**Small six-axis industrial arm for hire**

**Who needs it**
- A rental firm hires out handling and machine-loading cells by the week.
- Its units are moved often and driven hard by people new to them.

**What it must do**
- Carry 3 kg at the tool flange.
- Reach 660 mm from the base's turning axis to the wrist centre.
- Take 90 N downward at the tool face.
- Return to a taught point within ±0.15 mm.
- Turn on its base at least 150° each way, at 200°/s or more.
- Stop without breaking a structural piece when any axis overruns its limit at full speed with 3 kg.
- Know its position at switch-on after six months in store.
- Bring two 4 mm air lines to the forearm. Nothing may hang outside between base and forearm.
- Let a fitter change worn drive pieces without cutting a cable.

**Limits**
- At most 270 mm wide with the arm pointing straight ahead, because cells stand side by side.
- At most 36 kg, lifted by one hoist hook.
- IP65, indoors, in a guarded cell.
- 220 V, 1.25 kW.

**What it must fit**
- Table: four M10 bolts on a 185 mm square, and two 8 mm dowels 188 mm apart, on a line 70 mm ahead of the square's centre.
- Tools: ISO 9409-1-31.5-4-M5.
- The firm's control cabinets, which hold the controller and six servo drives. Their cables end in a size 10B power plug with 42 contacts and an M23 signal plug with 17.

**Making**
- 300 arms a year.
- The maker is a small machine builder that assembles by hand and has no heat-treatment furnace.

# The design

**What the load asks of the joints**

1. **Lengths.** I set the shoulder axis (J2) 142 mm ahead of the waist axis (J1). The upper arm is 255 mm, and the elbow (J3) lies √(57² + 258²) = 264 mm from the wrist centre. Together that is 661 mm of reach, with the tool face 89 mm further on. With J2 above J1, the moving arm would need those 142 mm itself, and the 90 N load would add 13 N·m at J2.

2. **Torque.** J2 stands 608 mm from the tool face. The payload alone asks 3 × 9.81 × 0.608 = 18 N·m. With the links I estimate 60 N·m at J2 and 21 at J3. The 90 N case raises these to about 97 and 42 N·m, for short times.

| Axis | Motor, W | Ratio | Rated / peak, N·m | What it meets |
|---|---|---|---|---|
| J1 | 400 | 120 | 67 / 157 | full speed in about 0.33 s at rated torque, outstretched |
| J2 | 400 | 120 | 106 / 320 | 60 held, 97 at 90 N |
| J3 | 200 | 100 | 40 / 82 | 21 held, 42 at 90 N |
| J4 | 100 | 96 | 21 / 43 | 90 × 0.089 = 8 |
| J5 | 100 | 80 | 7.8 / 23 | 8 at 90 N |
| J6 | 50 | 50 | 5.4 / 16 | 3 kg up to 180 mm off its axis |

3. **Strain-wave gears on every axis.** A planetary gear with 3 arcminutes of play would move the outstretched tool by 750 × 0.00087 = 0.65 mm, against the ±0.15 mm allowed.

**Six drives and ten lines inside 270 mm**

4. **Waist: a hollow reducer with its motor beside it.** The 40:60 belt leaves the centre free for the harness. A solid-shaft motor on the axis would close that centre. The reducer allows a tilting moment of 580 N·m, and J2 at its peak gives 440. In proportion, a run into J2's end stop, with 460 N·m at J2 instead of 320, would give about 630. This must be worked out properly before release; if it stays above 580, J2 needs a softer buffer or J1 a stronger bearing.

5. **Shoulder and elbow: motors on the axes, in cup-type gear sets.** A belted drive like the waist's would leave only 67 N·m rated against 60 held. On the axis, J2 gives 106. Its motor ends 102.5 mm from the middle plane, under a cover that ends at 122.

6. **Two upper-arm plates.** The near plate drives. Its 38 mm is 11 for the bearing, 11 for the hub and 16 of web. The far plate holds a ball bearing at each joint and carries the harness past the motors. A single plate would leave the lines no closed way to the elbow.

7. **Wrist.** The J5 motor lies across the forearm, 117 mm behind its axis, and drives a reducer in one fork leg by belt. On the axis it would stand more than 150 mm out from the middle, against 82 for the cover. The other leg has a hollow ring for the J6 leads.

**Joints that survive a renter**

8. **Flexspline to hub.** At J2, six M8 screws hold by friction: 6 × 24 kN × 0.15 × 20 mm = 430 N·m, against 320 at peak. Three stepped dowels stand just clear in their holes and bear only in a crash or an emergency stop. The hub's spigot alone does the centring, so bought gears stay interchangeable.

9. **End stops on J1 to J3.** At J1 a lug pushes a slider into polyurethane bars. At J2 and J3 a dog meets a hard buffer in the driven plate. J2's buffer pushes back with 40 MPa × 12 × 18 mm × 53 mm = 460 N·m.

| Axis | Arm brings, J | Buffer takes, J |
|---|---|---|
| J1 | 43 | 65 |
| J2 | 25 | 35 |
| J3 | 9 | 13 |

These energies are estimates for the outstretched arm.

10. **Water and dust.** Moving joints have lip seals, and J5 also a sealed reducer. Hatch and bottom plate seat metal to metal and squeeze a sponge ring by a third. The other covers lie on 1 mm nitrile.

**Lines that twist**

11. Six motor leads, an earth wire, a signal trunk and two air tubes rise through the waist sleeve. They twist over 240 mm at J1, and six lines twist over 225 mm at J4. Slack bows take up J2 and J3. All lines part under the hatch, and those that pass J4 part again in the elbow, so a new belt passes over loose ends.

12. Multi-turn encoders keep their counts from a 3.6 V lithium cell behind the rear panel.

**Making 300 a year**

- **Housings, upper-arm plates and hollow covers:** sand-cast A356, with walls mostly 4 to 6 mm, 3.5 mm on covers, and draft. Fits get 2 mm of machining stock. The foundry supplies them heat treated to T6. Die-casting tools suit far larger numbers.
- **Round pieces:** turned, then drilled. 7075 for hubs and stubs, 6061 for gear cases, adapters, waist plate and nose, C45 for the cable ring, nose cap and J6 disc, stainless 303 for the tool flange, acetal for cable sleeves.
- **Flat pieces:** laser cut, some bent or tapped. The J1 and J4 motor plates are bare aluminium, to pass heat on.
- **Small blocks, stop pieces and hard buffers:** milled.
- **Harness guides:** moulded in PA6, two an arm.
- **Circuit boards:** two-layer FR4, four an arm.
- **Bought:** motors, reducers, bearings, belts, pulleys, seals, sockets, plugs, dowels and screws.

**Order of assembly**

1. Put the slider, buffers and seal in the base.
2. Build reducer, rails, motor and belt on the waist plate, bolt it under the shoulder, and lower this onto the base.
3. Fit the J2 gear, then its motor from the far side, then the stub and the drive plate.
4. Build the elbow on the bench and bolt it to the drive plate. Add the support plate.
5. Fit forearm, wrist, J5 drive and nose.
6. Draw in the harness, close the covers, and set the zeros with a 6 mm gauge pin.

For service, the J1 belt is reached through the hatch, J4's from behind the elbow and J5's under the forearm cover. To change a J2 or J3 motor, the arm is propped, the harness drawn out, and the support plate and stub removed.

**Check against the brief**

- 3 kg: met, 60 of 106 N·m at J2 and 21 of 40 at J3.
- Reach: met, 661 mm.
- 90 N: met within peak torque. J3 and J5 slightly exceed their rated torque, so it is a short load only.
- ±0.15 mm: to be tested.
- Waist: met, 170° each way at 230°/s.
- Overrun: to be tested on J1 to J3, where the buffers suffice by estimate for the arm without its rotors, though a run into J2's may overload the bearing of J1's reducer; missed on J4 and J5, which rely on the control. Before release both need buffered end stops, then to be tested; J4's will cut its range from 190° each way to under 180°. Still to be worked out are the energy that each must take, what the blow does to the bearings of J5 and J6, and where J5's stop can sit, since the wrist clears each fork leg by only 2 mm. The model doesn't have these two stops yet. J6 needs none: it turns 360° each way and no line passes through it, so past its limit it strikes nothing new, though it can pull at the user's tubes.
- Position after six months: to be tested. A 2.4 Ah cell at 0.3 mA lasts 8,000 hours. Six months take 4,400, so it must be changed before a second such store.
- Air and outside lines: met. The user's tubes from forearm to gripper do run outside.
- Drive pieces without cutting cables: met.
- Width: met, 243 mm.
- Mass: met by estimate, 28 kg, or 32 with the drives' catalogue masses. An M8 thread on top of the elbow takes a DIN 580 eyebolt, good for 140 kg, which lifts the folded arm.
- IP65: to be tested.
- Supply: 220 V met; 1.25 kW to be tested. All motors at rated output would give 1,250 W before losses, so the firm's controllers need limits, which I have yet to ask of the firm. With them, J2 to J6 run at no more than 80, 100, 128, 128 and 200°/s, which is 40 % of what their drives allow and slows these axes in every move. J1 keeps its 230°/s, and no axis accelerates with more than its rated torque. All six at these limits give 269 W at J1 and 301 W at the others, 570 W together. With 70 % passing the gears and, by estimate, 70 % passing motors and drives, that takes 570 / 0.49 = 1,163 W; brakes and encoders add 46 W, which makes 1,209 W. The end stops stay sized for the drives' full speed.
- Table, tool and cabinet fits: met in size, with holes for M10 bolts on 185 mm, 8 mm dowel holes 188 mm apart and 70 mm ahead, four M5 on 31.5 mm, and sockets with 42 and 17 contacts. The order of the contacts and the encoders' protocol must still be matched to the firm's cabinets.
- No furnace: met, since the foundry heat treats the castings.
- 300 a year: the processes suit it, but the hours of hand assembly aren't worked out yet.

**Weak spots**

- The lines twist by 710°/m at J1 and 840°/m at J4, more than jacketed torsion cable is rated for. I use loose fine-strand cores in greased sleeves. They carry 220 V and the earth, so before release a twisting test that watches insulation and earth must set when they are replaced.
- After a run into an end stop the buffer is changed. After that or an emergency stop, the J2 and J3 zeros are checked.
- Leaning back into its stop, J2 comes to rest at 73.4°, and castings touch at 75.6°. The rotor's own energy is left to its brake; whether each brake on J1 to J3 closes in time must be worked out before release.
- Some bases may need the J1 dowel fitted by hand. It should become a stepped one, like those at J4 and J5.
- The links can crush a hand, hence the guarded cell.
- The shoulder casting may hold small voids under the hatch's rim and beside the hump, so the first one is X-rayed. If it does, the foundry must feed those places better.

design.py (build123d, millimetres) builds the pieces and their assembly, and ends with product, the parts list, where each made piece names the folder of its shop programs. Its other words: bodies: what moves as one, the first standing still; joins: how the copies of a body hold; joints: a tree, each at 0 in the pose drawn; loops: pins that close a linkage; couples: gears, screws, belts and cables; cables: drawn only; order: each copy with the way it comes from, and how far; show: about six seconds of the product at work; stands: false if it is held, hung or bolted down; mounted: what a wall, door or bench holds; in_place: wound, tied or threaded where it sits; yearly: how many are made in a year; spec: the ratings, loads, sizes and flows of such a product; drives: what moves each axis; tools: tool points with their payload; unit: two parts of one bought reducer or screw; tolerances: datums, sizes and fits that matter, by piece. Part 1 of 5:

FILE: design.py
"""Six-axis industrial arm: 3 kg payload, 660 mm reach to the wrist centre, all motors and cables inside."""
import math
from collections import namedtuple
from functools import cache

from build123d import *


# ---------------------------------------------------------------- axes and pose
J2_X, J2_Z = -142, 290  # the shoulder axis, ahead of the waist axis and above the floor
UPPER_ARM = 255  # J2 to J3
J4_RISE = 57  # J3 to the line of the forearm
FOREARM = 258  # J3 to the wrist centre, along the forearm
TOOL_X = -89  # wrist centre to the tool face
BASE_TURN, ARM_LEAN, FOREARM_PITCH, WRIST_PITCH = 20, 28, 10, 15
RANGES = {1: (-170, 170), 2: (-120, 65), 3: (-48, 112)}  # J1 from the front, J2 from upright, J3 from square to the upper arm

# ---------------------------------------------------------------- all castings
WALL, SHELL_WALL, COVER_WALL, DRAFT, STOCK = 5, 4, 3.5, 1.5, 2
GASKET, GASKET_GAP = 1, 0.85  # free and squeezed
# Hatch and bottom plate seat metal to metal, and squeeze a sponge ring in a rebate inside their screws by a third: that takes under 1 N a mm, and bows them by less than 0.05 of the 1 mm
LID_T, LID_EDGE, SPONGE_T, SPONGE_W, REBATE = 3, 6, 3, 4.5, 2
LEAD_IN = 0.5

# ---------------------------------------------------------------- base
FOOT, FOOT_T, FOOT_R, FOOT_BOLTS, FOOT_BOSS = 210, 12, 7, 185, 18
BASE_R, BASE_TOP = 107, 118
BOX_END, BOX_HALF, BOX_LOW, BOX_TOP = 177, 77, 5, 110
DECK_LOW, DECK_TOP, DECK_SEAT = 49, 57, 60
BOTTOM_R, BOTTOM_MOUTH_R, BOTTOM_SINK = 94, 78, 6
PANEL_Z, PANEL_W, PANEL_H, PANEL_T = 57, 140, 96, 10

# ---------------------------------------------------------------- shoulder
SKIRT_R, SKIRT_LOW, SKIRT_TOP = 121, 119, 132
COLUMN_R, HUMP_HALF, HUMP_FRONT, NECK_HALF = 106, 86, -91, 60
HUMP_Z, HUMP_SLOPE = 284, 22  # the sloping top, over the waist axis
PAD_X, PAD_Z, PAD_W, PAD_H, PAD_HOLES = 29, 198, 17, 60, 40
FOOT_PAD = (-51, 147, 9)  # the round boss over the skirt: x, z, radius
LAND_R, PILOT_R = 95, 80  # seal land and pilot of the waist plate
HATCH_X, HATCH_L, HATCH_W, HATCH_RIM = 20, 156, 114, 14
DRUM_END = 71  # both end faces of the drums at J2 and J3

# ---------------------------------------------------------------- upper arm
PLATE_IN, PLATE_OUT = 72, 110
DRIVE_R2, DRIVE_R3, DRIVE_BACK2, DRIVE_BACK3, WAIST_BLEND = 66, 54, 16, 21, 34
SUPPORT_R, SUPPORT_BACK, SUPPORT_RIM = 55, 10, 92
CHANNEL_TOP, CHANNEL_EDGE = 122, 29

# ---------------------------------------------------------------- elbow, from J3
ELBOW_FRONT, ELBOW_REAR, ELBOW_TOP, ELBOW_HALF, ELBOW_R = -54, 66, 110, 67, 53
COLLAR_R, COLLAR_FACE = 52, -70
CAP_END, CAP_HALF, CAP_TOP, CAP_LOW = 108, 64, 103, -7
TOP_LUG_X, TOP_LUG_H, SIDE_PAD_R, SIDE_PAD_H, SIDE_PAD_ENDS, SIDE_NOTCH = ELBOW_FRONT + 20, 9, 57, 3, (121, 141), (3, 1.5)

# ---------------------------------------------------------------- forearm, from the point of its axis over J3
FORK_REAR, FORK_R, FORK_IN, FORK_OUT, CROTCH = -72, 44, 38, 62, -172
FORK_NECK_R, SIDE_COVER_H = 52, 19.5

# ---------------------------------------------------------------- wrist, from its centre
WRIST_FRONT, WRIST_TAIL, WRIST_HALF, WRIST_TOP, WRIST_BELLY = -47, 68, 36, 44, -51

# ---------------------------------------------------------------- bought drives
Motor = namedtuple("Motor", "watts frame corner length flange pilot pilot_h bolts screws shaft reach seat key outlets grams")
MOTOR_400 = Motor(400, 60, 10, 117, 6, 50, 3, 70, 4, 14, 30, 22, 5, (45, 19), 1400)  # J1 and J2, 1.27 N m
MOTOR_200 = Motor(200, 60, 10, 100, 6, 50, 3, 70, 4, 11, 30, 18, 4, (45, 19), 1100)  # J3, 0.64 N m
MOTOR_100 = Motor(100, 40, 5, 95, 4, 30, 2.5, 46, 2, 8, 25, 14, 3, (30, 13), 550)  # J4 and J5, 0.32 N m
MOTOR_50 = Motor(50, 40, 5, 82, 4, 30, 2.5, 46, 2, 8, 25, 15, 3, (30, 13), 440)  # J6, 0.16 N m
Dowel = namedtuple("Dowel", "d length held step", defaults=(0,))  # a stepped dowel's free end is step under d
DOWEL_5, DOWEL_3, SPLINE_DOWEL = Dowel(5, 16, 9.5), Dowel(3, 10, 6.5), Dowel(5, 24, 6)
# The hub's spigot alone centres a flexspline, and its screws carry the drive's peak by friction. Three stepped dowels stand just clear in its holes;
# in a crash or an emergency stop they bear after 0.1 to 0.2 degrees of slip, so the zero is checked afterward
DOWEL_STEP = 0.06
STEPPED_5, STEPPED_3 = DOWEL_5._replace(step=DOWEL_STEP), DOWEL_3._replace(step=DOWEL_STEP)
Cup = namedtuple("Cup", "size ratio od width bolts screws start thread depth dip teeth_d boss bore boss_bolts boss_screws boss_thread hub dowel")
CUP_32 = Cup(32, 120, 110, 14, 100, 8, 22.5, 5, 23.8, 1.8, 81.3, 52, 26, 40, 6, 8, 31.4, STEPPED_5)  # J2; by friction the ring holds 560 N m and the boss 430, its three dowels 480 more
CUP_20 = Cup(20, 100, 70, 7.5, 62, 16, 11.25, 3, 21.3, 7.8, 50.8, 32, 16, 24, 6, 5, 20.9, STEPPED_3)  # J3; 240, 100 and 105 N m, against 147 in an emergency stop
CUP_14 = Cup(14, 50, 50, 6, 44, 6, 30, 3, 18.5, 5, 35.6, 23, 11, 17, 6, 3, 14.6, None)  # J6; 65 and 25 N m
CUPS = {2: CUP_32, 3: CUP_20, 6: CUP_14}
# A motor's shaft ends dip past the circular spline. Two ground collars set the wave generator back by as much, so that its cam is flush with the flexspline's rim and backs the whole width of the teeth.
HUB_PROUD = 0.3  # the outer collar stands over the end of the shaft, so that the end screw clamps collars and wave generator to the shoulder
Unit = namedtuple("Unit", "size ratio od flange bolts thread body depth end out_z out_d out_bolts bore shaft in_d in_bolts dowel")
UNIT_32 = Unit(32, 80, 147, 20, 132, 5, 115, 10.5, 20, 46, 100, 86, 36, 45, 52, 44, DOWEL_5)  # J1; its bearing allows a tilting moment of 580 N m, and J2 at its peak gives 440
UNIT_17 = Unit(17, 80, 84, 7, 74, 3, 64, 28.5, 34.5, 20, 54, 40, 19, 24, 32, 25.5, DOWEL_3)  # J4
UNIT_SCREWS, UNIT_PIN = 12, 15
BEND_OD, BEND_FLANGE, BEND_BOLTS, BEND_OUT_D, BEND_OUT_BOLTS, BEND_SPIGOT, BEND_RATIO = 74, 12, 64, 54, 44, 36, 80  # J5
Cross = namedtuple("Cross", "bore od width pitch_d inner_bolts outer_bolts thread")
CROSS_55, CROSS_35, CROSS_25 = Cross(55, 120, 15, 85, 65, 105, 5), Cross(35, 95, 15, 66, 45, 83, 4), Cross(25, 41, 8, 32.7, 0, 0, 0)
Stage = namedtuple("Stage", "driven driver teeth width")  # HTD 3M belts
BELT_1, BELT_4, BELT_5 = Stage(60, 40, 88, 9), Stage(36, 30, 58, 6), Stage(24, 24, 102, 6)
BELT_PITCH = 3

# ---------------------------------------------------------------- inside the joints
WAIST_SEAT, WAIST_FLOOR, WAIST_BOLTS = DECK_SEAT + UNIT_32.out_z, 11, 174
SLEEVE_D, SLEEVE_BOLTS = 33, 42
RAIL_Y, RAIL_T, RAIL_H, RAIL_FEET, RAIL_SCREWS, RAIL_LUG = 39, 12, 33, (-58, -49), (-32, -20), -8
HEAT_PLATE_T, SLIDE_T, SLIDE_BOLTS = 6, 4, 53
# The end stops lie in arc grooves, with a polyurethane buffer at each end; free is half the angle between the two buffers, and run the radius and width of the groove between them where it is narrower.
# The buffers of J2 and J3 are hard, 74 Shore D: a quarter of their length is their stroke, at 40 MPa. Each figure below is for the outstretched arm with 3 kg at full speed, with the work of its weight
# over the stroke; the rotor's own energy goes into its brake. A buffer is changed after such a blow.
Stop = namedtuple("Stop", "r groove depth free width height length run", defaults=(None,))
OVERRUN, SLIDER_HALF, DOG_HALF, DOG_SINK, DOG_AT = 1, 14, 42, 5, {2: 33.75, 3: 225}
STOPS = {
    1: Stop(87, 16, 17, SLIDER_HALF, 14, 14, 85),  # the lug meets the slider at 172 degrees; a buffer takes 65 J in 33 mm, and the arm brings 43
    2: Stop(53, 16, 18, (RANGES[2][1] - RANGES[2][0]) / 2 + OVERRUN + DOG_HALF, 12, 18, 30, (52, 12)),  # 35 J and 460 N m in 8.7 degrees; the arm brings 25 J and stands at 73.4, the castings meet at 75.6
    3: Stop(42.5, 12, 13, (RANGES[3][1] - RANGES[3][0]) / 2 + OVERRUN + DOG_HALF, 9, 12, 22),  # 13 J and 180 N m in 7.9 degrees; the forearm brings 9 J and stands at -55.6, the castings meet at -58
}
HUMP_RELIEF = (29, 86, 40, 16)  # the hollow in the driven plate's rear edge that clears the hump during that stroke: x, z, diameter, depth
FRONT_CHAMFER, CHAMFER_ENDS = 4.5, (38, 222)  # on that plate's inner front edge: it clears the forearm's covers during J3's stroke, at any angle of J4
LEDGE_TOP, LUG_RADII, LUG_W, LUG_H = 97, (82, 93.5), 12, 7.5
# At the zero of each axis one gauge pin drops into a pair of holes or grooves, one on each side of the joint.
ZERO_PIN, ZERO_1, ZERO_DRUM, ZERO_4, ZERO_5, ZERO_6 = 6, 114, (54.5, 45), 54, (46, 140), (22.5, 157.5)
HARNESS_D, HARNESS_Z, CLIP_X, CLIP_Y, CLIP_SEAT, CLIP_T, ROLL_HARNESS_D = 18, 25, 62, 20, 36, 1.6, 12.5
BRACKET_T, BRACKET_R, POST_H, POSTS, BOARD_POST = 2, 2, 80, [(60, -35), (60, 35)], 8
PLUG_L, PLUG_EAR, PLUG_CRIMP, MOTOR_PLUG, LEAD_PLUG = 25, (16.5, 2), 6, (13, 8), (11, 6)  # high and wide; a lead plug passes the J4 sleeve, and the segment beside a motor in its stub
HOLDER_FLOOR, HOLDER_WALL = 5.5, 0.6  # the clip that holds two lead plugs side by side
EARTH_X, BASE_EARTH, EARTH_Y, ARM_EARTH = 112, (17, 62), 87, (0, 118)  # bare faces for the earth lugs
EARTH_TAP, LINK_TAP = 6, 7  # under one lug, and under two
HUB_FACE, HUB_T, BEARING_FACE, CUP_BOSS = -94, 11, -82, -66.5  # along J2 and J3
HUB_PILOT, HUB_PILOT_H = 24, 3  # centres the driven plate
Hub = namedtuple("Hub", "d bolts thread sink")
HUB_2, HUB_3 = Hub(92, 80, 6, 12), Hub(74, 65, 5, 11)
JOINT_SEAL = (6, 5)  # over the bearing's diameter, wide
MOTOR_2_TURN, ADAPTER_PILOT, ADAPTER_FLANGE, ADAPTER_T, ADAPTER_BOLTS = 45, 79, (80, 21), 5.5, 87  # the J2 wave generator passes the pilot's bore
STUB_D, STUB_LAND, STUB_BORE, STUB_FLATS, STUB_FLANGE, STUB_BOLTS, STUB_SEAT = 80, 84, 77, 62, 99, 91, 66
SUPPORT_OD, SUPPORT_W, SUPPORT_Y, SUPPORT_SEAL = 96, 8, 77.5, (92, 4)
GUIDE_R, GUIDE_Y, GUIDE_DECK, GUIDE_TIE, GUIDE_HALF, GUIDE_END = 32.6, 114, 104, 12, 18, -32  # the harness rises beside the motor and is tied near the axis
CHANNEL_X, SADDLES, STRAP_BOLTS, NOTCH_W, NOTCH_H = -22, (98, 160), 47, 40, 9
RIBBON = {"air 1": 4, "air 2": 4, "J5": 4.5, "J6": 4.5, "trunk": 5, "J3": 5, "J4": 5, "earth": 2.5}  # the lines of the upper arm, side by side
RIBBON_Y, FOAM_T, LINE_GAP, LINE_BEND = SUPPORT_RIM - NOTCH_H + 2.5, 6, 0.2, 3.3  # the harness squeezes the foam under each strap by a third
ROLL_SEAT, ROLL_WALL, ROLL_MOTOR_ANGLE, ROLL_PLATE, ROLL_SLOTS, ROLL_PULL = -60, -90, 9, -6, [(-15, 27), (3, 27)], 16
BEND_SEAT, BEND_FACE, BEND_WALL, BEND_DECK = -44, -31, -23, -52
RING_D, RING_FLANGE, RING_BOLTS, RING_SEAT, RING_OD, RING_W, RING_Y, RING_END, RING_SEAL = 50, 62, 56, 34, 65, 7, 48, 61, (63, 6)  # bearing 6810
RING_BORE, BEND_SLEEVE_BORE, SLEEVE_PRESS = 42, 38, 0.09
NOSE_D, NOSE_NECK, NOSE_BOLTS, NOSE_SEAM, NOSE_STEP, NOSE_END, NOSE_CAP_BOLTS = 72, 58, 65, 53, 60, 70, 48  # along J6, from the wrist centre
TOOL_BOSS, TOOL_BEARING = 60, 63
NIP = 0.1  # nose cap, J6 disc and stubs stop this short, so that their screws clamp the bearing rings
BOARD_L, BOARD_W, BOARD_BOLTS, CELL_BOARD_L, CELL_BOARD_W, CELL_BOARD_BOLTS = 50, 36, 42, 72, 30, 62
BOARD_PORTS, CELL_PORTS = {"in": (-11.5, -11), "out": (11.5, -11), "a": (-10, 12), "b": (10, 12)}, {"in": (16, -9), "out": (-16, -9)}
CELL_Y, CELL_PEGS = 5.6, (23.2, -6)  # the AA holder
PITCH = {2.5: 0.45, 3: 0.5, 4: 0.7, 5: 0.8, 6: 1, 8: 1.25, 10: 1.5}
CLEAR = {2.5: 2.9, 3: 3.4, 4: 4.5, 5: 5.5, 6: 6.6, 8: 9, 10: 11}
HEAD = {2.5: 4.5, 3: 5.5, 4: 7, 5: 8.5, 6: 10, 8: 13, 10: 16}
SLIP = {30: 0.04, 80: 0.06, 200: 0.08}  # up to each diameter, a spigot is this much under its H7 bore
CENTRED = 0.01  # a spigot that centres a gear set, its bearing or its motor is fine-turned h6, this much under its H7 bore
PRESS = 0.02  # a fine-bored seat (N6) is this much under its ball bearing, which shoulder, circlip and spacer hold both ways
PIN_PRESS, PIN_PLAY = 0.03, 0.02  # a hole is reamed this much under the pin that stays in it, or over the pin that it comes off
SPIGOT_POSITION, PIN_POSITION = 0.025, 0.02  # the zones in which a hub's spigot and dowel holes for the flexspline lie
SEAL_PRESS = 0.3  # a rubber seal is this much over its seat


# ================================================================ drawing aids
def across(y, way=-1):
    """The plane at y that looks along way * Y; its x is X."""
    return Plane((0, y, 0), x_dir=(1, 0, 0), z_dir=(0, way, 0))


def level(z, way=1):
    """The plane at z that looks along way * Z; its x is X."""
    return Plane((0, 0, z), x_dir=(1, 0, 0), z_dir=(0, 0, way))


def end_on(x, way=1, z=0):
    """The plane at x that looks along way * X; its y is Z."""
    return Plane((x, 0, z), x_dir=(0, way, 0), z_dir=(way, 0, 0))


def polar(r, angle):
    return r * math.cos(math.radians(angle)), r * math.sin(math.radians(angle))


def ring(d, count, start=0, centre=(0, 0)):
    """Points on a bolt circle."""
    return [(centre[0] + x, centre[1] + y) for x, y in (polar(d / 2, start + 360 * k / count) for k in range(count))]


def corners(w, h, centre=(0, 0)):
    return [(centre[0] + i * w / 2, centre[1] + j * h / 2) for i, j in ((-1, -1), (1, -1), (1, 1), (-1, 1))]


def wrapped(circles, inset=0):
    """The face inside a band laid anticlockwise round circles (x, y, r); a negative r is a hollow."""
    circles = [(Vector(x, y), r - inset) for x, y, r in circles]
    runs = []
    for (a, ra), (b, rb) in zip(circles, circles[1:] + circles[:1]):
        way = (b - a).normalized().rotate(Axis.Z, math.degrees(math.asin(max(-1, min(1, round((ra - rb) / (b - a).length, 12))))))
        out = Vector(way.Y, -way.X)
        runs.append((a + out * ra, b + out * rb, way))
    edges = []
    for (start, end, way), following in zip(runs, runs[1:] + runs[:1]):
        if (end - start).length > 1e-4:
            edges.append(Edge.make_line(start, end))
        edges.append(Edge.make_tangent_arc(end, way, following[0]))
    return Face(Wire(edges))


def rounded(points, inset=0):
    """The face inside an anticlockwise polygon (x, y, corner radius), moved in by inset."""
    circles = []
    for before, (x, y, r), after in zip(points[-1:] + points[:-1], points, points[1:] + points[:1]):
        here = Vector(x, y)
        a, b = (here - Vector(*before[:2])).normalized(), (Vector(*after[:2]) - here).normalized()
        r = max(r, inset + 2) if a.cross(b).Z > 0 else -r
        centre = here + Vector(-a.Y - b.Y, a.X + b.X) * (r / (1 + a.dot(b)))
        circles.append((centre.X, centre.Y, r))
    return wrapped(circles, inset)


def oblong(w, h, r, centre=(0, 0)):
    return wrapped([(x, y, r) for x, y in corners(w - 2 * r, h - 2 * r, centre)])


def disc(r, centre=(0, 0)):
    return Face(Wire.make_circle(r, Plane((*centre, 0))))


def sector(small, big, half):
    """Part of a ring, half degrees to each side of +X."""
    outer, inner = ([polar(r, k * half) for k in (-1, 0, 1)] for r in (big, small))
    return Face(Wire([Edge.make_three_point_arc(*outer), Edge.make_line(outer[2], inner[2]), Edge.make_three_point_arc(*inner[::-1]), Edge.make_line(inner[0], outer[0])]))


def swung(plane, angle):
    """A plane turned about its own normal."""
    return Plane(plane.location * Rot(0, 0, angle))


def seen_from_behind(spots):
    """Points in X and Z, for a plane that looks along +Y."""
    return [(x, -z) for x, z in spots]


def slab(face, plane, height, draft=DRAFT, edge=0):
    """A face raised from a plane with draft, its far edge rounded; a negative height goes behind the plane."""
    way = plane.z_dir * math.copysign(1, height)
    with BuildPart(mode=Mode.PRIVATE) as raised:
        extrude(plane * face, amount=abs(height), dir=way)
        if draft:
            sides = [f for f in raised.faces() if abs(f.normal_at().dot(way)) < 0.5]
            add(raised.solid().draft(sides, Plane(plane.origin, z_dir=way), draft), mode=Mode.REPLACE)
        if edge:
            fillet(raised.faces().sort_by(Axis(plane.origin, way))[-1].edges(), edge)
    return raised.part


def pillow(face, half, draft=DRAFT, edge=0):
    """An outline in X and Z, raised to both sides of the parting at y = 0."""
    return [slab(face, across(0), side * half, draft, edge) for side in (1, -1)]


def spun(profile, plane=Plane.XY):
    """A solid of revolution about the plane's normal, from (radius, height) or (radius, height, fillet)."""
    with BuildPart(mode=Mode.PRIVATE) as solid:
        with BuildSketch(Plane(plane.origin, x_dir=plane.x_dir, z_dir=-plane.y_dir)) as section:
            Polygon(*[p[:2] for p in profile], align=None)
            for r, z, blend in (p for p in profile if len(p) == 3):
                fillet(section.vertices().sort_by_distance((r, z))[0], blend)
        revolve(axis=Axis(plane.origin, plane.z_dir))
    return solid.part


def rod(plane, r, low, high, centre=(0, 0)):
    return Solid.make_cylinder(r, high - low, Plane(plane.from_local_coords((*centre, low)), plane.x_dir, plane.z_dir))


def block(x0, x1, y0, y1, z0, z1):
    return Solid.make_box(x1 - x0, y1 - y0, z1 - z0, Plane((x0, y0, z0)))


def prism(face, plane, low, high):
    return Solid.extrude(plane.offset(low) * face, plane.z_dir * (high - low))


def turned(steps, bores=(), lead=LEAD_IN):
    """The profile of a turned piece from (diameter, from, to) outside and inside, rising in z; each outer corner has a lead-in."""
    inside = [(d / 2, z) for d, *ends in bores for z in ends] or [(0, steps[0][1]), (0, steps[-1][2])]
    points = [(d / 2, z) for d, *ends in steps for z in ends] + inside[::-1]
    profile = []
    for before, here, after in zip(points[-1:] + points[:-1], points, points[1:] + points[:1]):
        a, b = Vector(here) - Vector(before), Vector(after) - Vector(here)
        size = min(lead, a.length / 2.5, b.length / 2.5)
        ends = (Vector(here) - a.normalized() * size, Vector(here) + b.normalized() * size)
        profile += [(p.X, p.Y) for p in ends] if here[0] and a.cross(b).Z > 0 else [here]
    return profile


# Holes start on a plane and go against its normal.
Holes = namedtuple("Holes", "kind plane spots d depth sink pitch blind", defaults=(None, 0, False))


def drilled(plane, spots, d, depth, sink=None, blind=False):
    return Holes("drill", plane, spots, d, depth, sink, 0, blind)


def tapped(plane, spots, d, depth, blind=True, pitch=None):
    return Holes("tap", plane, spots, d, depth, None, pitch or PITCH[d], blind)


def reamed(plane, spots, d, depth, blind=False):
    return Holes("ream", plane, spots, d, depth, None, 0, blind)


def pinned(plane, spots, dowel):
    """Holes that dowels are pressed into."""
    return reamed(plane, spots, dowel.d - PIN_PRESS, dowel.held, True)


def seat(plane, d, depth, centre=(0, 0)):
    """An H7 bore with a lead-in."""
    return Holes("seat", plane, [centre], d, depth)


def recess(plane, d, depth, spots=((0, 0),)):
    return Holes("recess", plane, list(spots), d, depth)


def hole_solids(table):
    """What a table of holes takes out of a piece."""
    solids = []
    for h in table.values():
        r = h.d / 2
        mouth = [(h.sink[0] / 2, 0), (h.sink[0] / 2, -h.sink[1]), (r, -h.sink[1])] if h.sink else [(r + LEAD_IN, 0), (r, -LEAD_IN)] if h.kind == "seat" else [(r, 0)]
        pilot, run_out = ((h.d - h.pitch) / 2, 2.5 * h.pitch) if h.kind == "tap" else (r - 0.1, 1)
        floor = [(pilot, -h.depth), (pilot, -h.depth - run_out)] if h.blind and h.kind != "drill" else []
        side = [*mouth, (r, -h.depth), *floor]
        one = spun([(0, 0), *side, (0, side[-1][1])]).solid()
        solids += [one.moved(h.plane.location * Pos(*spot)) for spot in h.spots]
    return solids


def slip(d):
    return d - next(play for size, play in SLIP.items() if d <= size)


def centred(d):
    return d - CENTRED


def groove_half(stop):
    """Half the angle between the centres of a stop groove's round ends, into which the buffers' corners reach."""
    return stop.free + math.degrees((stop.length - 0.45 * math.sqrt(stop.groove ** 2 - stop.width ** 2)) / stop.r)


def groove_arcs(stop):
    """The cuts of a stop groove: the angle of its middle, its radius, half its angle and its width."""
    half = groove_half(stop)
    if not stop.run:
        return [(0, stop.r, half, stop.groove)]
    return [(0, stop.run[0], stop.free, stop.run[1]), *((side * (half + stop.free) / 2, stop.r, (half - stop.free) / 2, stop.groove) for side in (1, -1))]


def stop_groove(stop, plane, stock=0):
    solids = []
    for middle, r, half, width in groove_arcs(stop):
        w, place = width / 2 - stock, swung(plane, middle)
        solids += [prism(sector(r - w, r + w, half), place, stock - stop.depth, 0), *(rod(place, w, stock - stop.depth, 0, polar(r, a)) for a in (half, -half))]
    return solids


def pitch_r(teeth):
    return teeth * BELT_PITCH / (2 * math.pi)


def centres(stage):
    """The distance at which the belt of a stage is taut."""
    free = (stage.teeth - (stage.driven + stage.driver) / 2) * BELT_PITCH
    return (free + math.sqrt(free ** 2 - 8 * (pitch_r(stage.driven) - pitch_r(stage.driver)) ** 2)) / 4


def motor_face(cup, motor):
    """Where the motor's flange lies along J2 or J3."""
    return CUP_BOSS + cup.depth - cup.dip + motor.reach


def motor_bolts(motor, centre=(0, 0)):
    return ring(motor.bolts, motor.screws, 45, centre)


# ================================================================ frames of the links
BASE = Rot(0, 0, BASE_TURN)
ARM = Pos(J2_X, 0, J2_Z) * Rot(0, ARM_LEAN, 0)
ELBOW = ARM * Pos(0, 0, UPPER_ARM) * Rot(0, FOREARM_PITCH - ARM_LEAN, 0)
FORE = ELBOW * Pos(0, 0, J4_RISE)
WRIST = FORE * Pos(-FOREARM, 0, 0) * Rot(0, WRIST_PITCH, 0)
J2_LINE = Plane((J2_X, 0, J2_Z), x_dir=(1, 0, 0), z_dir=(0, 1, 0))
J3_LINE = across(0, 1)
HATCH = Plane(Pos(0, 0, HUMP_Z) * Rot(0, HUMP_SLOPE, 0) * Pos(HATCH_X, 0, 0.5))


# ================================================================ the skin: each casting's outside, with its machining stock
@cache
def base_skin():
    blend = 22
    blend_x = math.sqrt((BASE_R - 1 + blend) ** 2 - (BOX_HALF + blend) ** 2)
    rear = BOX_END + STOCK + 3 - 8
    box_plan = wrapped([(0, 0, BASE_R - 1), (blend_x, -BOX_HALF - blend, -blend), (rear, 8 - BOX_HALF, 8), (rear, BOX_HALF - 8, 8), (blend_x, BOX_HALF + blend, -blend)])
    with BuildPart() as skin:
        add(slab(oblong(FOOT, FOOT, FOOT_R), level(BOX_LOW), FOOT_T - BOX_LOW, edge=2))
        add(slab(oblong(FOOT, FOOT, FOOT_R), level(BOX_LOW), -BOX_LOW - STOCK))
        add([slab(disc(9.5, spot), level(FOOT_T), FOOT_BOSS - FOOT_T, 3) for spot in corners(FOOT_BOLTS, FOOT_BOLTS)])
        add(slab(disc(BASE_R), level(BOX_LOW), BASE_TOP + STOCK - BOX_LOW, 1))
        add(slab(disc(BASE_R), level(BOX_LOW), -BOX_LOW - STOCK))
        add(slab(box_plan, level(BOX_LOW), BOX_TOP - BOX_LOW, 1, edge=5))
    return skin.part


def hump_top(x):
    return HUMP_Z - x * math.tan(math.radians(HUMP_SLOPE))


def column_plan(front, inset=0):
    """The round column with its two flats; with front, the flats run on to that x."""
    corner = 30
    x = math.sqrt((COLUMN_R - corner) ** 2 - (HUMP_HALF - corner) ** 2)
    y = HUMP_HALF - corner
    nose = [(front, y, corner), (front, -y, corner)] if front else [(-x, y, corner), (0, 0, COLUMN_R), (-x, -y, corner)]
    return wrapped([(x, -y, corner), (0, 0, COLUMN_R), (x, y, corner), *nose], inset)


def hump(inset=0):
    """The tall rear of the shoulder, over the waist motor."""
    side = [(-58, 100, 4), (140, 100, 4), (140, hump_top(140), 4), (-59, hump_top(-59), 12), (HUMP_FRONT, 238, 40), (HUMP_FRONT, 149, 12), (-58, 145, 6)]
    with BuildPart(mode=Mode.PRIVATE) as half:
        add(slab(rounded(side, inset), across(0), HUMP_HALF + 2, 1.2))
        add(slab(column_plan(-150, inset), level(SKIRT_TOP - 4), 220, 0), mode=Mode.INTERSECT)
        roof = half.faces().filter_by(lambda f: -0.1 < f.normal_at().Y < -0.005)
        fillet([e for f in roof for e in f.edges() if e.center().Y < -1 and sum(e in g.edges() for g in roof) == 1 and e.center().Z > SKIRT_TOP], 9 - inset)
        mirror(about=Plane.XZ)
    return half.part


def neck_side(inset=0):
    """The neck that leans forward from the column to the drum."""
    return rounded([(-40, 165, 20), (-40, hump_top(-40) - 3, 20), (J2_X, hump_top(J2_X) - 3, 20), (J2_X - 55, J2_Z - 22, 20), (-94, 165, 20)], inset)


def column(inset=0):
    return slab(column_plan(None, inset), level(SKIRT_TOP - 4), 80 - inset, 0, edge=24)


def hatch_side(inset=0):
    return rounded([(x, y, 34 if x > 0 else 22) for x, y in corners(HATCH_L, HATCH_W)], inset)


def hatch_pad():
    with BuildPart(mode=Mode.PRIVATE) as pad:
        add(slab(hatch_side(-2), HATCH.offset(-4), 8, 20))
        for side in (1, -1):
            split(bisect_by=Plane(HATCH.offset(STOCK + 1).location * Rot(side * 1.2, 0, 0)), keep=Keep.BOTTOM)
    return pad.part


DRUM = [(0, -DRUM_END - STOCK), (65, -DRUM_END - STOCK), (66, -42, 40), (56, 12, 120), (53, DRUM_END + STOCK), (0, DRUM_END + STOCK)]


@cache
def shoulder_skin():
    with BuildPart() as skin:
        add(spun([(0, SKIRT_LOW - 3 * STOCK), (SKIRT_R, SKIRT_LOW - 3 * STOCK), (SKIRT_R, SKIRT_TOP - 1, 6), (0, SKIRT_TOP + 8)]))
        for side in (1, -1):  # the underside's draft
            split(bisect_by=Plane(Pos(0, side * (SKIRT_R + 5), SKIRT_LOW - STOCK) * Rot(side * 1.1, 0, 0)))
        add(column())
        fillet(skin.edges(Select.NEW), 7)
        add(hump())
        fillet(skin.edges(Select.NEW).filter_by(lambda e: e.center().X < HUMP_FRONT + 6), 8)
        add(pillow(neck_side(), NECK_HALF, edge=16))
        fillet(skin.edges(Select.NEW), 10)
        add(spun(DRUM, J2_LINE))
        add(slab(oblong(PAD_W, PAD_H, 7, (PAD_X, PAD_Z)), across(1 - HUMP_HALF), 4, 15, edge=1.5))
        add(slab(wrapped([FOOT_PAD, (FOOT_PAD[0], SKIRT_TOP, FOOT_PAD[2])]), across(6 - HUMP_HALF), 8, 15, edge=3))
        add(hatch_pad())
    return skin.part


def plate_side(r2, r3, back2, back3, inset=0):
    """An upper-arm plate: straight in front, drawn in behind between its round ends."""
    x2, x3 = back2 + WAIST_BLEND, back3 + WAIST_BLEND
    low, high = (math.sqrt((r + WAIST_BLEND) ** 2 - x ** 2) for r, x in ((r2, x2), (r3, x3)))
    return wrapped([(0, 0, r2), (x2, low, -WAIST_BLEND), (x3, UPPER_ARM - high, -WAIST_BLEND), (0, UPPER_ARM, r3)], inset)


def support_side(inset=0):
    return plate_side(SUPPORT_R, SUPPORT_R, SUPPORT_BACK, SUPPORT_BACK, inset)


@cache
def drive_plate_skin():
    return slab(plate_side(DRIVE_R2, DRIVE_R3, DRIVE_BACK2, DRIVE_BACK3), across(STOCK - PLATE_IN), PLATE_OUT - PLATE_IN + STOCK, 3, edge=13)


@cache
def support_plate_skin():
    return slab(support_side(), across(SUPPORT_RIM + STOCK), SUPPORT_RIM + 2 * STOCK - PLATE_IN, edge=7)


@cache
def channel_cover_skin():
    return slab(support_side(0.5), across(SUPPORT_RIM + GASKET_GAP - STOCK), SUPPORT_RIM + GASKET_GAP - STOCK - CHANNEL_TOP, 4, edge=CHANNEL_EDGE)


def elbow_side(inset=0):
    rear = ELBOW_REAR + STOCK + 2
    return wrapped([(0, 0, ELBOW_R - 1), (rear - 10, -4, 10), (rear - 10, ELBOW_TOP - 10, 10), (ELBOW_FRONT + 12, ELBOW_TOP - 12, 12)], inset)


@cache
def elbow_skin():
    end = DRUM_END + STOCK
    with BuildPart() as skin:
        add(pillow(elbow_side(), ELBOW_HALF, 1.2, edge=6))
        add(spun([(0, COLLAR_FACE - STOCK - 4), (COLLAR_R, COLLAR_FACE - STOCK), (COLLAR_R, ELBOW_FRONT + 10, 4), (0, ELBOW_FRONT + 16)], end_on(0, z=J4_RISE)))
        fillet(skin.edges(Select.NEW), 3)
        add(spun([(0, -end), (ELBOW_R, -end), (ELBOW_R + 1.5, 0), (ELBOW_R - 0.5, end), (0, end)], J3_LINE))
        add(pillow(oblong(34, 2 * TOP_LUG_H, 4, (TOP_LUG_X, ELBOW_TOP)), 20, 3, edge=2))
        add(slab(wrapped([(*polar(SIDE_PAD_R, a), 6) for a in SIDE_PAD_ENDS]), across(5 - ELBOW_HALF), 5 + SIDE_PAD_H, 8, edge=1))
    return skin.part


def elbow_cap(inset=0):
    """The cover behind the elbow: upright at the back, sloping under."""
    start = ELBOW_REAR - 30
    side = [(start, CAP_LOW - 1, 8), (ELBOW_REAR + 5, CAP_LOW, 8), (CAP_END, 30, 12), (CAP_END, CAP_TOP - 13, 8), (CAP_END - 11, CAP_TOP - 2, 8), (start, CAP_TOP + 2, 8)]
    plan = rounded([(start - 10, -CAP_HALF - 1, 2), (CAP_END + 10, 1 - CAP_HALF, 2), (CAP_END + 10, CAP_HALF - 1, 2), (start - 10, CAP_HALF + 1, 2)], inset)
    with BuildPart(mode=Mode.PRIVATE) as cap:
        extrude(across(0) * rounded(side, inset), amount=CAP_HALF + 5, both=True)
        add(slab(plan, level(-30), 160, 0), mode=Mode.INTERSECT)
        fillet([e for f in cap.faces() if abs(f.normal_at().Y) > 0.9 for e in f.edges()], 6 - inset)
        split(bisect_by=end_on(ELBOW_REAR + GASKET_GAP - STOCK))
    return cap.part


def fork_side(inset=0, rear=FORK_REAR + STOCK + 1):
    return wrapped([(-FOREARM, 0, FORK_R + 1), (rear - 12, 11 - FORK_R, 12), (rear - 12, FORK_R - 11, 12)], inset)


@cache
def forearm_skin():
    with BuildPart() as skin:
        add(pillow(fork_side(), FORK_OUT + STOCK, 1))
        add(spun([(0, -135), (FORK_R - 4, -135), (FORK_NECK_R, -96, 40), (FORK_NECK_R, FORK_REAR + STOCK), (0, FORK_REAR + STOCK + 2)], end_on(0)))
        fillet(skin.edges(Select.NEW).filter_by(lambda e: e.center().X < FORK_REAR), 20)
    return skin.part


def side_cover(inset=0):
    """A forearm cover, lying on z = 0: a long low dome, round in front and nearly square behind."""
    with BuildPart(mode=Mode.PRIVATE) as dome:
        add(slab(wrapped([(-FOREARM, 0, FORK_R + 0.5), (0, 0, FORK_R + 0.5)], inset * 1.1), level(-STOCK), SIDE_COVER_H + STOCK - inset, 22, edge=26 - inset))
        split(bisect_by=Plane((FORK_REAR - 1 - inset, 0, 0), z_dir=(-1, 0, -0.1)))
        rear = dome.faces().sort_by(Axis.X)[-1]
        fillet(rear.edges().filter_by(lambda e: e.center().Z > 0.1 - STOCK), 7 - inset)
    return dome.part


def wrist_side(inset=0):
    front = WRIST_FRONT + 3
    return rounded([(front, -37, 12), (-17, WRIST_BELLY, 40), (WRIST_TAIL - 8, WRIST_BELLY, 16), (WRIST_TAIL, -34, 16), (WRIST_TAIL, WRIST_TOP - 6, 14), (front, WRIST_TOP, 12)], inset)


@cache
def wrist_skin():
    with BuildPart() as skin:
        add(pillow(wrist_side(), WRIST_HALF, edge=9))
        add(spun([(0, WRIST_FRONT - STOCK - 1), (WRIST_HALF + 0.5, WRIST_FRONT - STOCK), (WRIST_HALF - 0.5, WRIST_FRONT + 18), (0, WRIST_FRONT + 18)], end_on(0)))
        for side in (1, -1):  # a lug above the nose, and one below
            add(pillow(oblong(9, 14, 3, (WRIST_FRONT + 9, side * (WRIST_TOP - 5))), 6, 3, edge=1.5))
    return skin.part


# ================================================================ base
PANEL = end_on(BOX_END, z=PANEL_Z)
PANEL_SCREWS = [*corners(PANEL_W - 12, PANEL_H - 12), (0, PANEL_H / 2 - 5), (0, 5 - PANEL_H / 2)]
PANEL_WINDOW = (118, 76, 6)
BOTTOM_SCREWS = ring(2 * (BOTTOM_R - 1 - LID_EDGE), 6, 30)
BASE_HOLES = {
    "bottom plate recess": recess(level(0, -1), 2 * BOTTOM_R, BOTTOM_SINK),
    "gasket rebate": recess(level(BOTTOM_SINK, -1), 2 * (BOTTOM_MOUTH_R + SPONGE_W), REBATE),
    "deck spot face": recess(level(DECK_LOW - 1, -1), UNIT_32.out_bolts + 14, STOCK),
    "bottom plate screws": tapped(level(BOTTOM_SINK, -1), BOTTOM_SCREWS, 4, 6.5),
    "J1 output screws": drilled(level(DECK_LOW + 1, -1), ring(UNIT_32.out_bolts, UNIT_SCREWS), CLEAR[5], 10),
    "sleeve screws": tapped(level(DECK_LOW + 1, -1), ring(SLEEVE_BOLTS, 2, 90), 3, 10, False),
    "clip seat": recess(level(CLIP_SEAT - STOCK, -1), 16, STOCK, [(CLIP_X, -CLIP_Y)]),
    "clip screw": tapped(level(CLIP_SEAT, -1), [(CLIP_X, -CLIP_Y)], 4, 9),
    "floor dowels": reamed(level(0, -1), [(-70, -94), (-70, 94)], 8, 7, True),
    "seal seat": seat(level(BASE_TOP), 203, 7),
    "deck boss": recess(level(DECK_SEAT + 2 + STOCK), UNIT_32.out_d + 12, STOCK),
    "J1 output seat": seat(level(DECK_SEAT + 2), UNIT_32.out_d, 2),
    "sleeve bore": recess(level(DECK_SEAT), SLEEVE_D + 0.2, 11),
    "J1 output dowel": reamed(level(DECK_SEAT), ring(UNIT_32.out_bolts, 1, -UNIT_PIN), DOWEL_5.d - PIN_PRESS, 10),
    "J1 zero": reamed(level(BOX_TOP), [(ZERO_1, 0)], ZERO_PIN, 6, True),
    "floor bolts": drilled(level(0, -1), corners(FOOT_BOLTS, FOOT_BOLTS), CLEAR[10], FOOT_BOSS),
    "panel screws": tapped(PANEL, PANEL_SCREWS, 4, 7),
    "earth face": recess(end_on(EARTH_X + STOCK), 16, STOCK, [BASE_EARTH]),
    "earth screw": tapped(end_on(EARTH_X), [BASE_EARTH], 4, EARTH_TAP),
}
RIM_DOTS = {angle: drilled(Plane(Rot(0, 0, angle) * end_on(BASE_R - 1.8, z=BASE_TOP - 4).location), [(0, 0)], 3, 1, blind=True) for angle in (151, 162)}


@cache
def base_room():
    stop, boss = STOPS[1], UNIT_32.out_d / 2 + 4
    with BuildPart() as under:
        add(prism(oblong(BOX_END - 11 - boss, 2 * BOX_HALF - 12, 6, ((BOX_END - 11 + boss) / 2, 0)), level(0), BOX_LOW + SHELL_WALL, BOX_TOP - SHELL_WALL))
        add(rod(level(0), BASE_R, DECK_LOW, BASE_TOP), mode=Mode.SUBTRACT)
        add(rod(level(0), BASE_R - 7, 0, 14), mode=Mode.SUBTRACT)
        add(spun([(0, -10), (BOTTOM_MOUTH_R, -10), (BOTTOM_MOUTH_R, 14), (BASE_R - 6, 14, 4), (BASE_R - 6, DECK_LOW, 4), (boss - 2, DECK_LOW), (boss - 3, DECK_LOW - 1), (0, DECK_LOW - 1)]))
        add(prism(oblong(*PANEL_WINDOW), PANEL, -20, 12))
        with Locations((0, 0, DECK_LOW)), PolarLocations(78.5, 6, 30):  # ribs under the deck
            Box(55, WALL, 22, mode=Mode.SUBTRACT)
        add([rod(level(0), 5, CLIP_SEAT - STOCK, DECK_TOP, (CLIP_X, CLIP_Y)), rod(level(BOX_TOP), 8, -12, 0, (ZERO_1 - 1, 0)), rod(end_on(EARTH_X), 5, -8, STOCK, BASE_EARTH)], mode=Mode.SUBTRACT)
        add([rod(level(0), 5, 10, 17.5, spot) for spot in BOTTOM_SCREWS], mode=Mode.SUBTRACT)  # these keep the holes of the bottom plate's screws blind
    with BuildPart() as over:
        add(spun([(0, DECK_SEAT + 4), (boss, DECK_SEAT + 4), (boss + 1, DECK_TOP, 3), (BASE_R - 6, DECK_TOP, 4), (BASE_R - 7, BASE_TOP - 16), (98, BASE_TOP - 11), (98, BASE_TOP + 10), (0, BASE_TOP + 10)]))
        add(prism(sector(UNIT_32.od / 2 + 2, BASE_R, groove_half(stop) + 11), level(LEDGE_TOP), -stop.depth - SHELL_WALL, 0), mode=Mode.SUBTRACT)  # the ledge of the J1 stop
        add(stop_groove(stop, level(LEDGE_TOP), STOCK))
    return [under.part, over.part]


def make_base():
    with BuildPart() as base:
        add(base_skin())
        add(block(-FOOT, BOX_END, -FOOT, FOOT, 0, BASE_TOP), mode=Mode.INTERSECT)
        add(base_room(), mode=Mode.SUBTRACT)
        add(stop_groove(STOPS[1], level(LEDGE_TOP)), mode=Mode.SUBTRACT)
        add(hole_solids(BASE_HOLES | RIM_DOTS), mode=Mode.SUBTRACT)
    return base.part


SLIDER_H, TOOTH_TOP = STOPS[1].depth + 0.5, STOPS[1].depth + WAIST_SEAT - LEDGE_TOP - 0.5


def slider_plans():
    """The slider's body and its tooth."""
    w = STOPS[1].groove / 2 - 0.3
    return sector(STOPS[1].r - w, STOPS[1].r + w, SLIDER_HALF), oblong(LUG_RADII[1] - LUG_RADII[0], LUG_W, 1, (sum(LUG_RADII) / 2, 0))


def make_stop_slider():  # the waist plate's lug pushes it into one buffer or the other
    body, tooth = slider_plans()
    with BuildPart() as slider:
        extrude(body, amount=SLIDER_H)
        extrude(tooth, amount=TOOTH_TOP)
    return slider.part


def flat_piece(outline, thickness, holes=(), windows=()):
    """Sheet on z = 0, with windows (faces) and round holes (spots, diameter)."""
    with BuildPart(mode=Mode.PRIVATE) as sheet:
        with BuildSketch():
            add(outline)
            for window in windows:
                add(window, mode=Mode.SUBTRACT)
            for spots, d in holes:
                with Locations(*spots):
                    Circle(d / 2, mode=Mode.SUBTRACT)
        extrude(amount=thickness)
    return sheet.part


def lobed(face, spots, r):
    """An opening with a lobe of wall left round each screw."""
    with BuildSketch(mode=Mode.PRIVATE) as opening:
        add(face)
        with Locations(*spots):
            Circle(r, mode=Mode.SUBTRACT)
    return opening.faces().sort_by(SortBy.AREA)[-1]


def make_bottom_plate():
    return flat_piece(disc(BOTTOM_R - 1), LID_T, [(BOTTOM_SCREWS, CLEAR[4])])


def make_bottom_gasket():
    return flat_piece(disc(BOTTOM_MOUTH_R + SPONGE_W), SPONGE_T, windows=[disc(BOTTOM_MOUTH_R)])


POWER_AT, SIGNAL_AT, AIR_AT, EARTH_AT, CELL_AT = (-32, 0), (22, -18), [(24, 24), (8, 24)], (0, -12), (43, 0)  # the sockets stand 54 apart, for levers and fingers
POWER_FLANGE, SIGNAL_FLANGE, SOCKET_DEPTH, UNION_THREAD = 5, 4, 12, 10  # the flanges with their own gaskets
POWER_SCREWS, SIGNAL_SCREWS = corners(32, 83), corners(20, 20)
CELL_BOARD_HOLES = [(-CELL_BOARD_BOLTS / 2, -10), (CELL_BOARD_BOLTS / 2, -10)]
PANEL_HOLES = {  # inside the gasket, every screw hole is blind
    "panel screws": drilled(level(PANEL_T), PANEL_SCREWS, CLEAR[4], PANEL_T),
    "power socket": tapped(level(PANEL_T).shift_origin((*POWER_AT, PANEL_T)), POWER_SCREWS, 4, 6.2),
    "signal socket": tapped(level(PANEL_T).shift_origin((*SIGNAL_AT, PANEL_T)), SIGNAL_SCREWS, 3, 5),
    "earth screw": tapped(level(0, -1), [(EARTH_AT[0], -EARTH_AT[1])], 4, EARTH_TAP),
    "board posts": tapped(level(0, -1), [(CELL_AT[0] - y, x) for x, y in CELL_BOARD_HOLES], 3, 6.8),
    "air unions": tapped(level(PANEL_T), AIR_AT, 10, PANEL_T, False, 1),
}


def connector_panel_blank():
    return flat_piece(oblong(PANEL_W, PANEL_H, 6), PANEL_T, [([SIGNAL_AT], 20.6)], [oblong(36, 66, 2, POWER_AT)])


def make_connector_panel():
    with BuildPart() as panel:
        add(connector_panel_blank())
        add(hole_solids(PANEL_HOLES), mode=Mode.SUBTRACT)
    return panel.part


def make_panel_gasket():
    return flat_piece(oblong(PANEL_W, PANEL_H, 6), GASKET, [(PANEL_SCREWS, CLEAR[4])], [oblong(*PANEL_WINDOW)])


# ================================================================ waist drive
WAIST_T, WAIST_TOP, WAIST_MOTOR_X = SKIRT_LOW - WAIST_SEAT, WAIST_SEAT + WAIST_FLOOR, -centres(BELT_1)

WAIST_PLATE = turned([(2 * LUG_RADII[1], -LUG_H, 0), (2 * LAND_R, 0, WAIST_T), (slip(2 * PILOT_R), WAIST_T, WAIST_T + 3)],
                     [(2 * LUG_RADII[0], -LUG_H, 0), (UNIT_32.body, 0, WAIST_FLOOR), (2 * PILOT_R - 6, WAIST_FLOOR, WAIST_T + 3)])
WAIST_HOLES = {
    "shoulder screws": drilled(level(0, -1), ring(WAIST_BOLTS, 8, 22.5), CLEAR[6], WAIST_T, (11, 6.2)),
    "rail screws": drilled(level(0, -1), [(x, y) for x in RAIL_FEET for y in (-RAIL_Y, RAIL_Y)], CLEAR[4], WAIST_FLOOR, (7.5, 4.5)),
    "reducer screws": tapped(level(WAIST_FLOOR), ring(UNIT_32.bolts, UNIT_SCREWS, 15), 5, WAIST_FLOOR, False),
    "bracket posts": tapped(level(WAIST_FLOOR), POSTS, 4, WAIST_FLOOR, False),
    "shoulder dowel": pinned(level(WAIST_T), ring(WAIST_BOLTS, 1), DOWEL_5),
}


def round_piece(profile, holes=None):
    with BuildPart(mode=Mode.PRIVATE) as piece:
        add(spun(profile))
        if holes:
            add(hole_solids(holes), mode=Mode.SUBTRACT)
    return piece.part


def make_waist_plate():
    with BuildPart() as plate:
        add(round_piece(WAIST_PLATE, WAIST_HOLES))
        with BuildSketch():  # of the ring on its underside, only the stop lug stays
            Circle(LAND_R + 1)
            Rectangle(LAND_R + 2, LUG_W, align=(Align.MAX, Align.CENTER), mode=Mode.SUBTRACT)
        extrude(amount=-LUG_H, mode=Mode.SUBTRACT)
    return plate.part


# A rail lies on its side: x as in the shoulder, y upward.
RAIL_HOLES = {
    "foot screws": tapped(across(0), [(x, 0) for x in RAIL_FEET], 4, 11),
    "plate screws": tapped(across(RAIL_H, 1), [(x, 0) for x in RAIL_SCREWS], 4, 11.5),
    "tension screw": tapped(end_on(0), [(RAIL_H + HEAT_PLATE_T / 2, 0)], 3, 2 - RAIL_LUG, False),
}


def rail_side():
    top = RAIL_H + HEAT_PLATE_T + 2
    return wrapped([(-61, 1, 1), (-38, 1, 1), (-1, RAIL_H - 10, 1), (-1, top - 1, 1), (RAIL_LUG + 1, top - 1, 1), (RAIL_LUG - 3.5, RAIL_H + 3.5, -3.5), (-61, RAIL_H - 1, 1)])


def make_motor_rail():  # two carry the J1 motor and lead its heat into the waist plate, at 0.8 K/W
    with BuildPart() as rail:
        extrude(rail_side(), amount=RAIL_T / 2, both=True)
        add(hole_solids(RAIL_HOLES), mode=Mode.SUBTRACT)
    return rail.part


WAIST_SLIDE_HOLES = {"motor screws": tapped(level(HEAT_PLATE_T), motor_bolts(MOTOR_400, (WAIST_MOTOR_X, 0)), 4, HEAT_PLATE_T, False)}
WAIST_SLIDE_END = RAIL_SCREWS[1] + 8


def slots(spots):
    """Slots along X, in which a motor plate slides to tension its belt."""
    return [wrapped([(x - 1.5, y, CLEAR[4] / 2), (x + 1.5, y, CLEAR[4] / 2)]) for x, y in spots]


def waist_motor_plate_blank():
    side = RAIL_Y + RAIL_T / 2 + 1
    half = [(-25, 28, 3), (WAIST_SLIDE_END, 31, 2), (WAIST_SLIDE_END, side, 2), (-62, side, 8), (-88, 30, 6)]
    outline = rounded(half + [(x, -y, r) for x, y, r in half[::-1]])
    return flat_piece(outline, HEAT_PLATE_T, [([(WAIST_MOTOR_X, 0)], MOTOR_400.pilot + 0.3)], slots([(x, y) for x in RAIL_SCREWS for y in (-RAIL_Y, RAIL_Y)]))


def make_waist_motor_plate():
    with BuildPart() as plate:
        add(waist_motor_plate_blank())
        add(hole_solids(WAIST_SLIDE_HOLES), mode=Mode.SUBTRACT)
    return plate.part


# A bracket's foot lies on z = 0; its tongue is bent up at x = 0, and the harness is tied to the tongue's outer face.
BRACKET_K, TONGUE_X = 0.38, -BRACKET_R - BRACKET_T
BRACKET_BEND = math.pi / 2 * (BRACKET_R + BRACKET_K * BRACKET_T)


def unbent(height):
    """Where a height on the tongue lies in the flat blank."""
    return -height - TONGUE_X - BRACKET_BEND


def bracket(blank, holes):
    axis = Axis((0, 0, -TONGUE_X), (0, 1, 0))
    with BuildPart(mode=Mode.PRIVATE) as bent:
        add(blank.split(end_on(0)))
        revolve(bent.faces().sort_by(Axis.X)[0], axis, 90)
        add(blank.split(end_on(-BRACKET_BEND, -1)).translate((BRACKET_BEND, 0, 0)).rotate(axis, 90))
        add(hole_solids(holes), mode=Mode.SUBTRACT)
    return bent.part


SHELF_X, SHELF_TONGUE, SHELF_TIES, SHELF_BOARD, SHELF_PLUGS = HARNESS_D / 2 - TONGUE_X, 14, (25, 37), (29, -6), [(31, 33.5), (31, 19.5), (31, -29), (31, -37.5)]
SHELF_HOLES = {"board posts": tapped(level(BRACKET_T), ring(BOARD_BOLTS, 2, 0, SHELF_BOARD), 3, BRACKET_T, False), "plug screws": tapped(level(BRACKET_T), SHELF_PLUGS, 3, BRACKET_T, False)}


def harness_bracket_blank():
    half = [(54, 41, 7), (12, 41, 6), (2, 20, 4), (2, SHELF_TONGUE / 2, 1.5), (unbent(SHELF_TIES[1] + 5), SHELF_TONGUE / 2, 3)]
    return flat_piece(rounded(half + [(x, -y, r) for x, y, r in half[::-1]]), BRACKET_T, [([(x - SHELF_X, y) for x, y in POSTS], CLEAR[4])], [oblong(28, 34, 5, SHELF_BOARD)])


def make_harness_bracket():  # under the hatch: it holds the upper end of the harness that twists in J1, the board and the plugs
    return bracket(harness_bracket_blank(), SHELF_HOLES)


WAIST_SLEEVE = turned([(SLEEVE_BOLTS + 8, 0, 3), (SLEEVE_D, 3, 97)], [(SLEEVE_D - 4, 0, 97)])
WAIST_SLEEVE_HOLES = {"screws": drilled(level(0, -1), ring(SLEEVE_BOLTS, 2, 90), CLEAR[3], 3)}


def make_waist_sleeve():
    return round_piece(WAIST_SLEEVE, WAIST_SLEEVE_HOLES)


# ================================================================ shoulder
def on_j2(y, way=-1):
    return Plane((J2_X, y, J2_Z), x_dir=(1, 0, 0), z_dir=(0, way, 0))


def adapter_side(play=0):
    """The flange of the J2 adapter; with play, the way that it passes with the motor."""
    width, r = ADAPTER_FLANGE
    return oblong(width + 2 * play, width + 2 * play, r + play)


def behind_j2(y):
    """A plane that looks at the J2 motor's tail; its y points to the flat that the harness lies on."""
    return swung(on_j2(y, 1), -MOTOR_2_TURN)


HATCH_SCREWS = [*((x, y) for x in (-56, -5, 46) for _, y in ring(HATCH_W - 2 * LID_EDGE, 2, 90)), *ring(HATCH_L - 2 * LID_EDGE, 2)]
STUB_SCREWS = [spot for start in (-8, 8) for spot in ring(STUB_BOLTS, 4, start)]
SPLINE_2, MOTOR_2 = CUP_BOSS + CUP_32.depth, motor_face(CUP_32, MOTOR_400)
SPLINE_SEAT, ADAPTER_SEAT, SPLINE_PIN, SHOULDER_EARTH = SPLINE_2 + CUP_32.width, MOTOR_2 - ADAPTER_T, 45, (-6, 36, -22)
SHOULDER_HOLES = {
    "waist plate seat": seat(level(SKIRT_LOW, -1), 2 * PILOT_R, SKIRT_TOP - 4 - SKIRT_LOW),
    "waist plate screws": tapped(level(SKIRT_LOW, -1), ring(WAIST_BOLTS, 8, 22.5), 6, 15),
    "waist plate dowel": reamed(level(SKIRT_LOW, -1), ring(WAIST_BOLTS, 1), DOWEL_5.d + PIN_PLAY, SKIRT_TOP - 4 - SKIRT_LOW),
    "J1 zero": reamed(level(SKIRT_LOW, -1), [(ZERO_1, 0)], ZERO_PIN, SKIRT_TOP - SKIRT_LOW + 1),
    "bearing seat": seat(on_j2(-DRUM_END), CROSS_55.od, DRUM_END + SPLINE_2 + 0.5),
    "spline seat": seat(on_j2(SPLINE_2 + 0.5), CUP_32.od, CUP_32.width - 0.5),
    "adapter seat": seat(on_j2(SPLINE_SEAT), ADAPTER_PILOT, ADAPTER_SEAT - SPLINE_SEAT + 1),
    "spline screws": tapped(on_j2(SPLINE_SEAT), ring(CUP_32.bolts, CUP_32.screws, CUP_32.start), 5, 12),
    "spline dowel": pinned(on_j2(SPLINE_SEAT), ring(CUP_32.bolts, 1, SPLINE_PIN), SPLINE_DOWEL),
    "pad holes": tapped(across(-HUMP_HALF - 3), ring(PAD_HOLES, 2, 90, (PAD_X, PAD_Z)), 4, 6),
    "adapter screws": tapped(behind_j2(ADAPTER_SEAT), ring(ADAPTER_BOLTS, 4, 45), 4, ADAPTER_SEAT - SPLINE_SEAT, False),
    "stub seat": seat(on_j2(DRUM_END, 1), STUB_FLANGE, DRUM_END - STUB_SEAT),
    "stub screws": tapped(behind_j2(STUB_SEAT), STUB_SCREWS, 3, 7.5),
    "J2 zero": recess(on_j2(DRUM_END, 1), ZERO_PIN, 4, seen_from_behind([polar(*ZERO_DRUM)])),
    "hatch screws": tapped(HATCH, HATCH_SCREWS, 4, 6.5),
    "earth face": recess(HATCH.offset(SHOULDER_EARTH[2] + STOCK), 12, STOCK, [SHOULDER_EARTH[:2]]),
    "earth screw": tapped(HATCH.offset(SHOULDER_EARTH[2]), [SHOULDER_EARTH[:2]], 4, LINK_TAP),
}


@cache
def shoulder_room():
    out, wall, (lug_x, lug_y, lug_z) = DRUM_END + 10, SPLINE_SEAT + 17, SHOULDER_EARTH
    with BuildPart() as room:
        add(hump(SHELL_WALL))
        add(column(SHELL_WALL))
        add(pillow(neck_side(SHELL_WALL), NECK_HALF - SHELL_WALL, edge=16 - SHELL_WALL))
        add(spun([(0, wall), (52.5, wall, 3), (49.5, 55, 3), (0, 55)], J2_LINE))
        add(spun([(0, -out), (65, -out), (65, -41), (59, -28), (55, -22), (55, wall), (0, wall)], J2_LINE), mode=Mode.SUBTRACT)  # the barrel round the reducer
        add(rod(J2_LINE, 52, 55, out), mode=Mode.SUBTRACT)
        add(spun([(0, -out), (58, -out), (57.5, SPLINE_2 - STOCK), (53, SPLINE_2 - STOCK), (52.5, SPLINE_SEAT - STOCK), (ADAPTER_PILOT / 2 - STOCK, SPLINE_SEAT - STOCK), (ADAPTER_PILOT / 2 - STOCK, 0), (0, 0)], J2_LINE))
        add(prism(adapter_side(1 - STOCK), behind_j2(0), ADAPTER_SEAT + STOCK, out))
        add(prism(hatch_side(1), HATCH, -11, 0), mode=Mode.SUBTRACT)
        add([rod(across(-HUMP_HALF), 5, -8, 0, spot) for spot in SHOULDER_HOLES["pad holes"].spots], mode=Mode.SUBTRACT)
        add([rod(level(SKIRT_LOW), 6.5, 0, 22, spot) for spot in SHOULDER_HOLES["waist plate screws"].spots], mode=Mode.SUBTRACT)
        add([rod(HATCH, 5, lug_z - 11, lug_z + STOCK, (lug_x, lug_y)), prism(wrapped([(lug_x, lug_y, 3), (lug_x, HUMP_HALF, 3)]), HATCH, lug_z - 11, lug_z - 2)], mode=Mode.SUBTRACT)
        add(prism(hatch_side(HATCH_RIM), HATCH, -14, 10))
        add(rod(level(0), PILOT_R - 3, SKIRT_LOW - 10, SKIRT_TOP))
    return room.part


def make_shoulder():
    with BuildPart() as shoulder:
        add(shoulder_skin())
        add(shoulder_room(), mode=Mode.SUBTRACT)
        add(rod(level(SKIRT_LOW), SKIRT_R + 5, -10, 0), mode=Mode.SUBTRACT)
        add([rod(on_j2(way * DRUM_END, way), 67, 0, 5) for way in (1, -1)], mode=Mode.SUBTRACT)
        add(prism(hatch_side(-5), HATCH, 0, 5), mode=Mode.SUBTRACT)
        add(prism(hatch_side(HATCH_RIM - SPONGE_W), HATCH, -REBATE, 0), mode=Mode.SUBTRACT)
        add(prism(adapter_side(1), behind_j2(0), ADAPTER_SEAT, DRUM_END), mode=Mode.SUBTRACT)
        add(hole_solids(SHOULDER_HOLES), mode=Mode.SUBTRACT)
    return shoulder.part
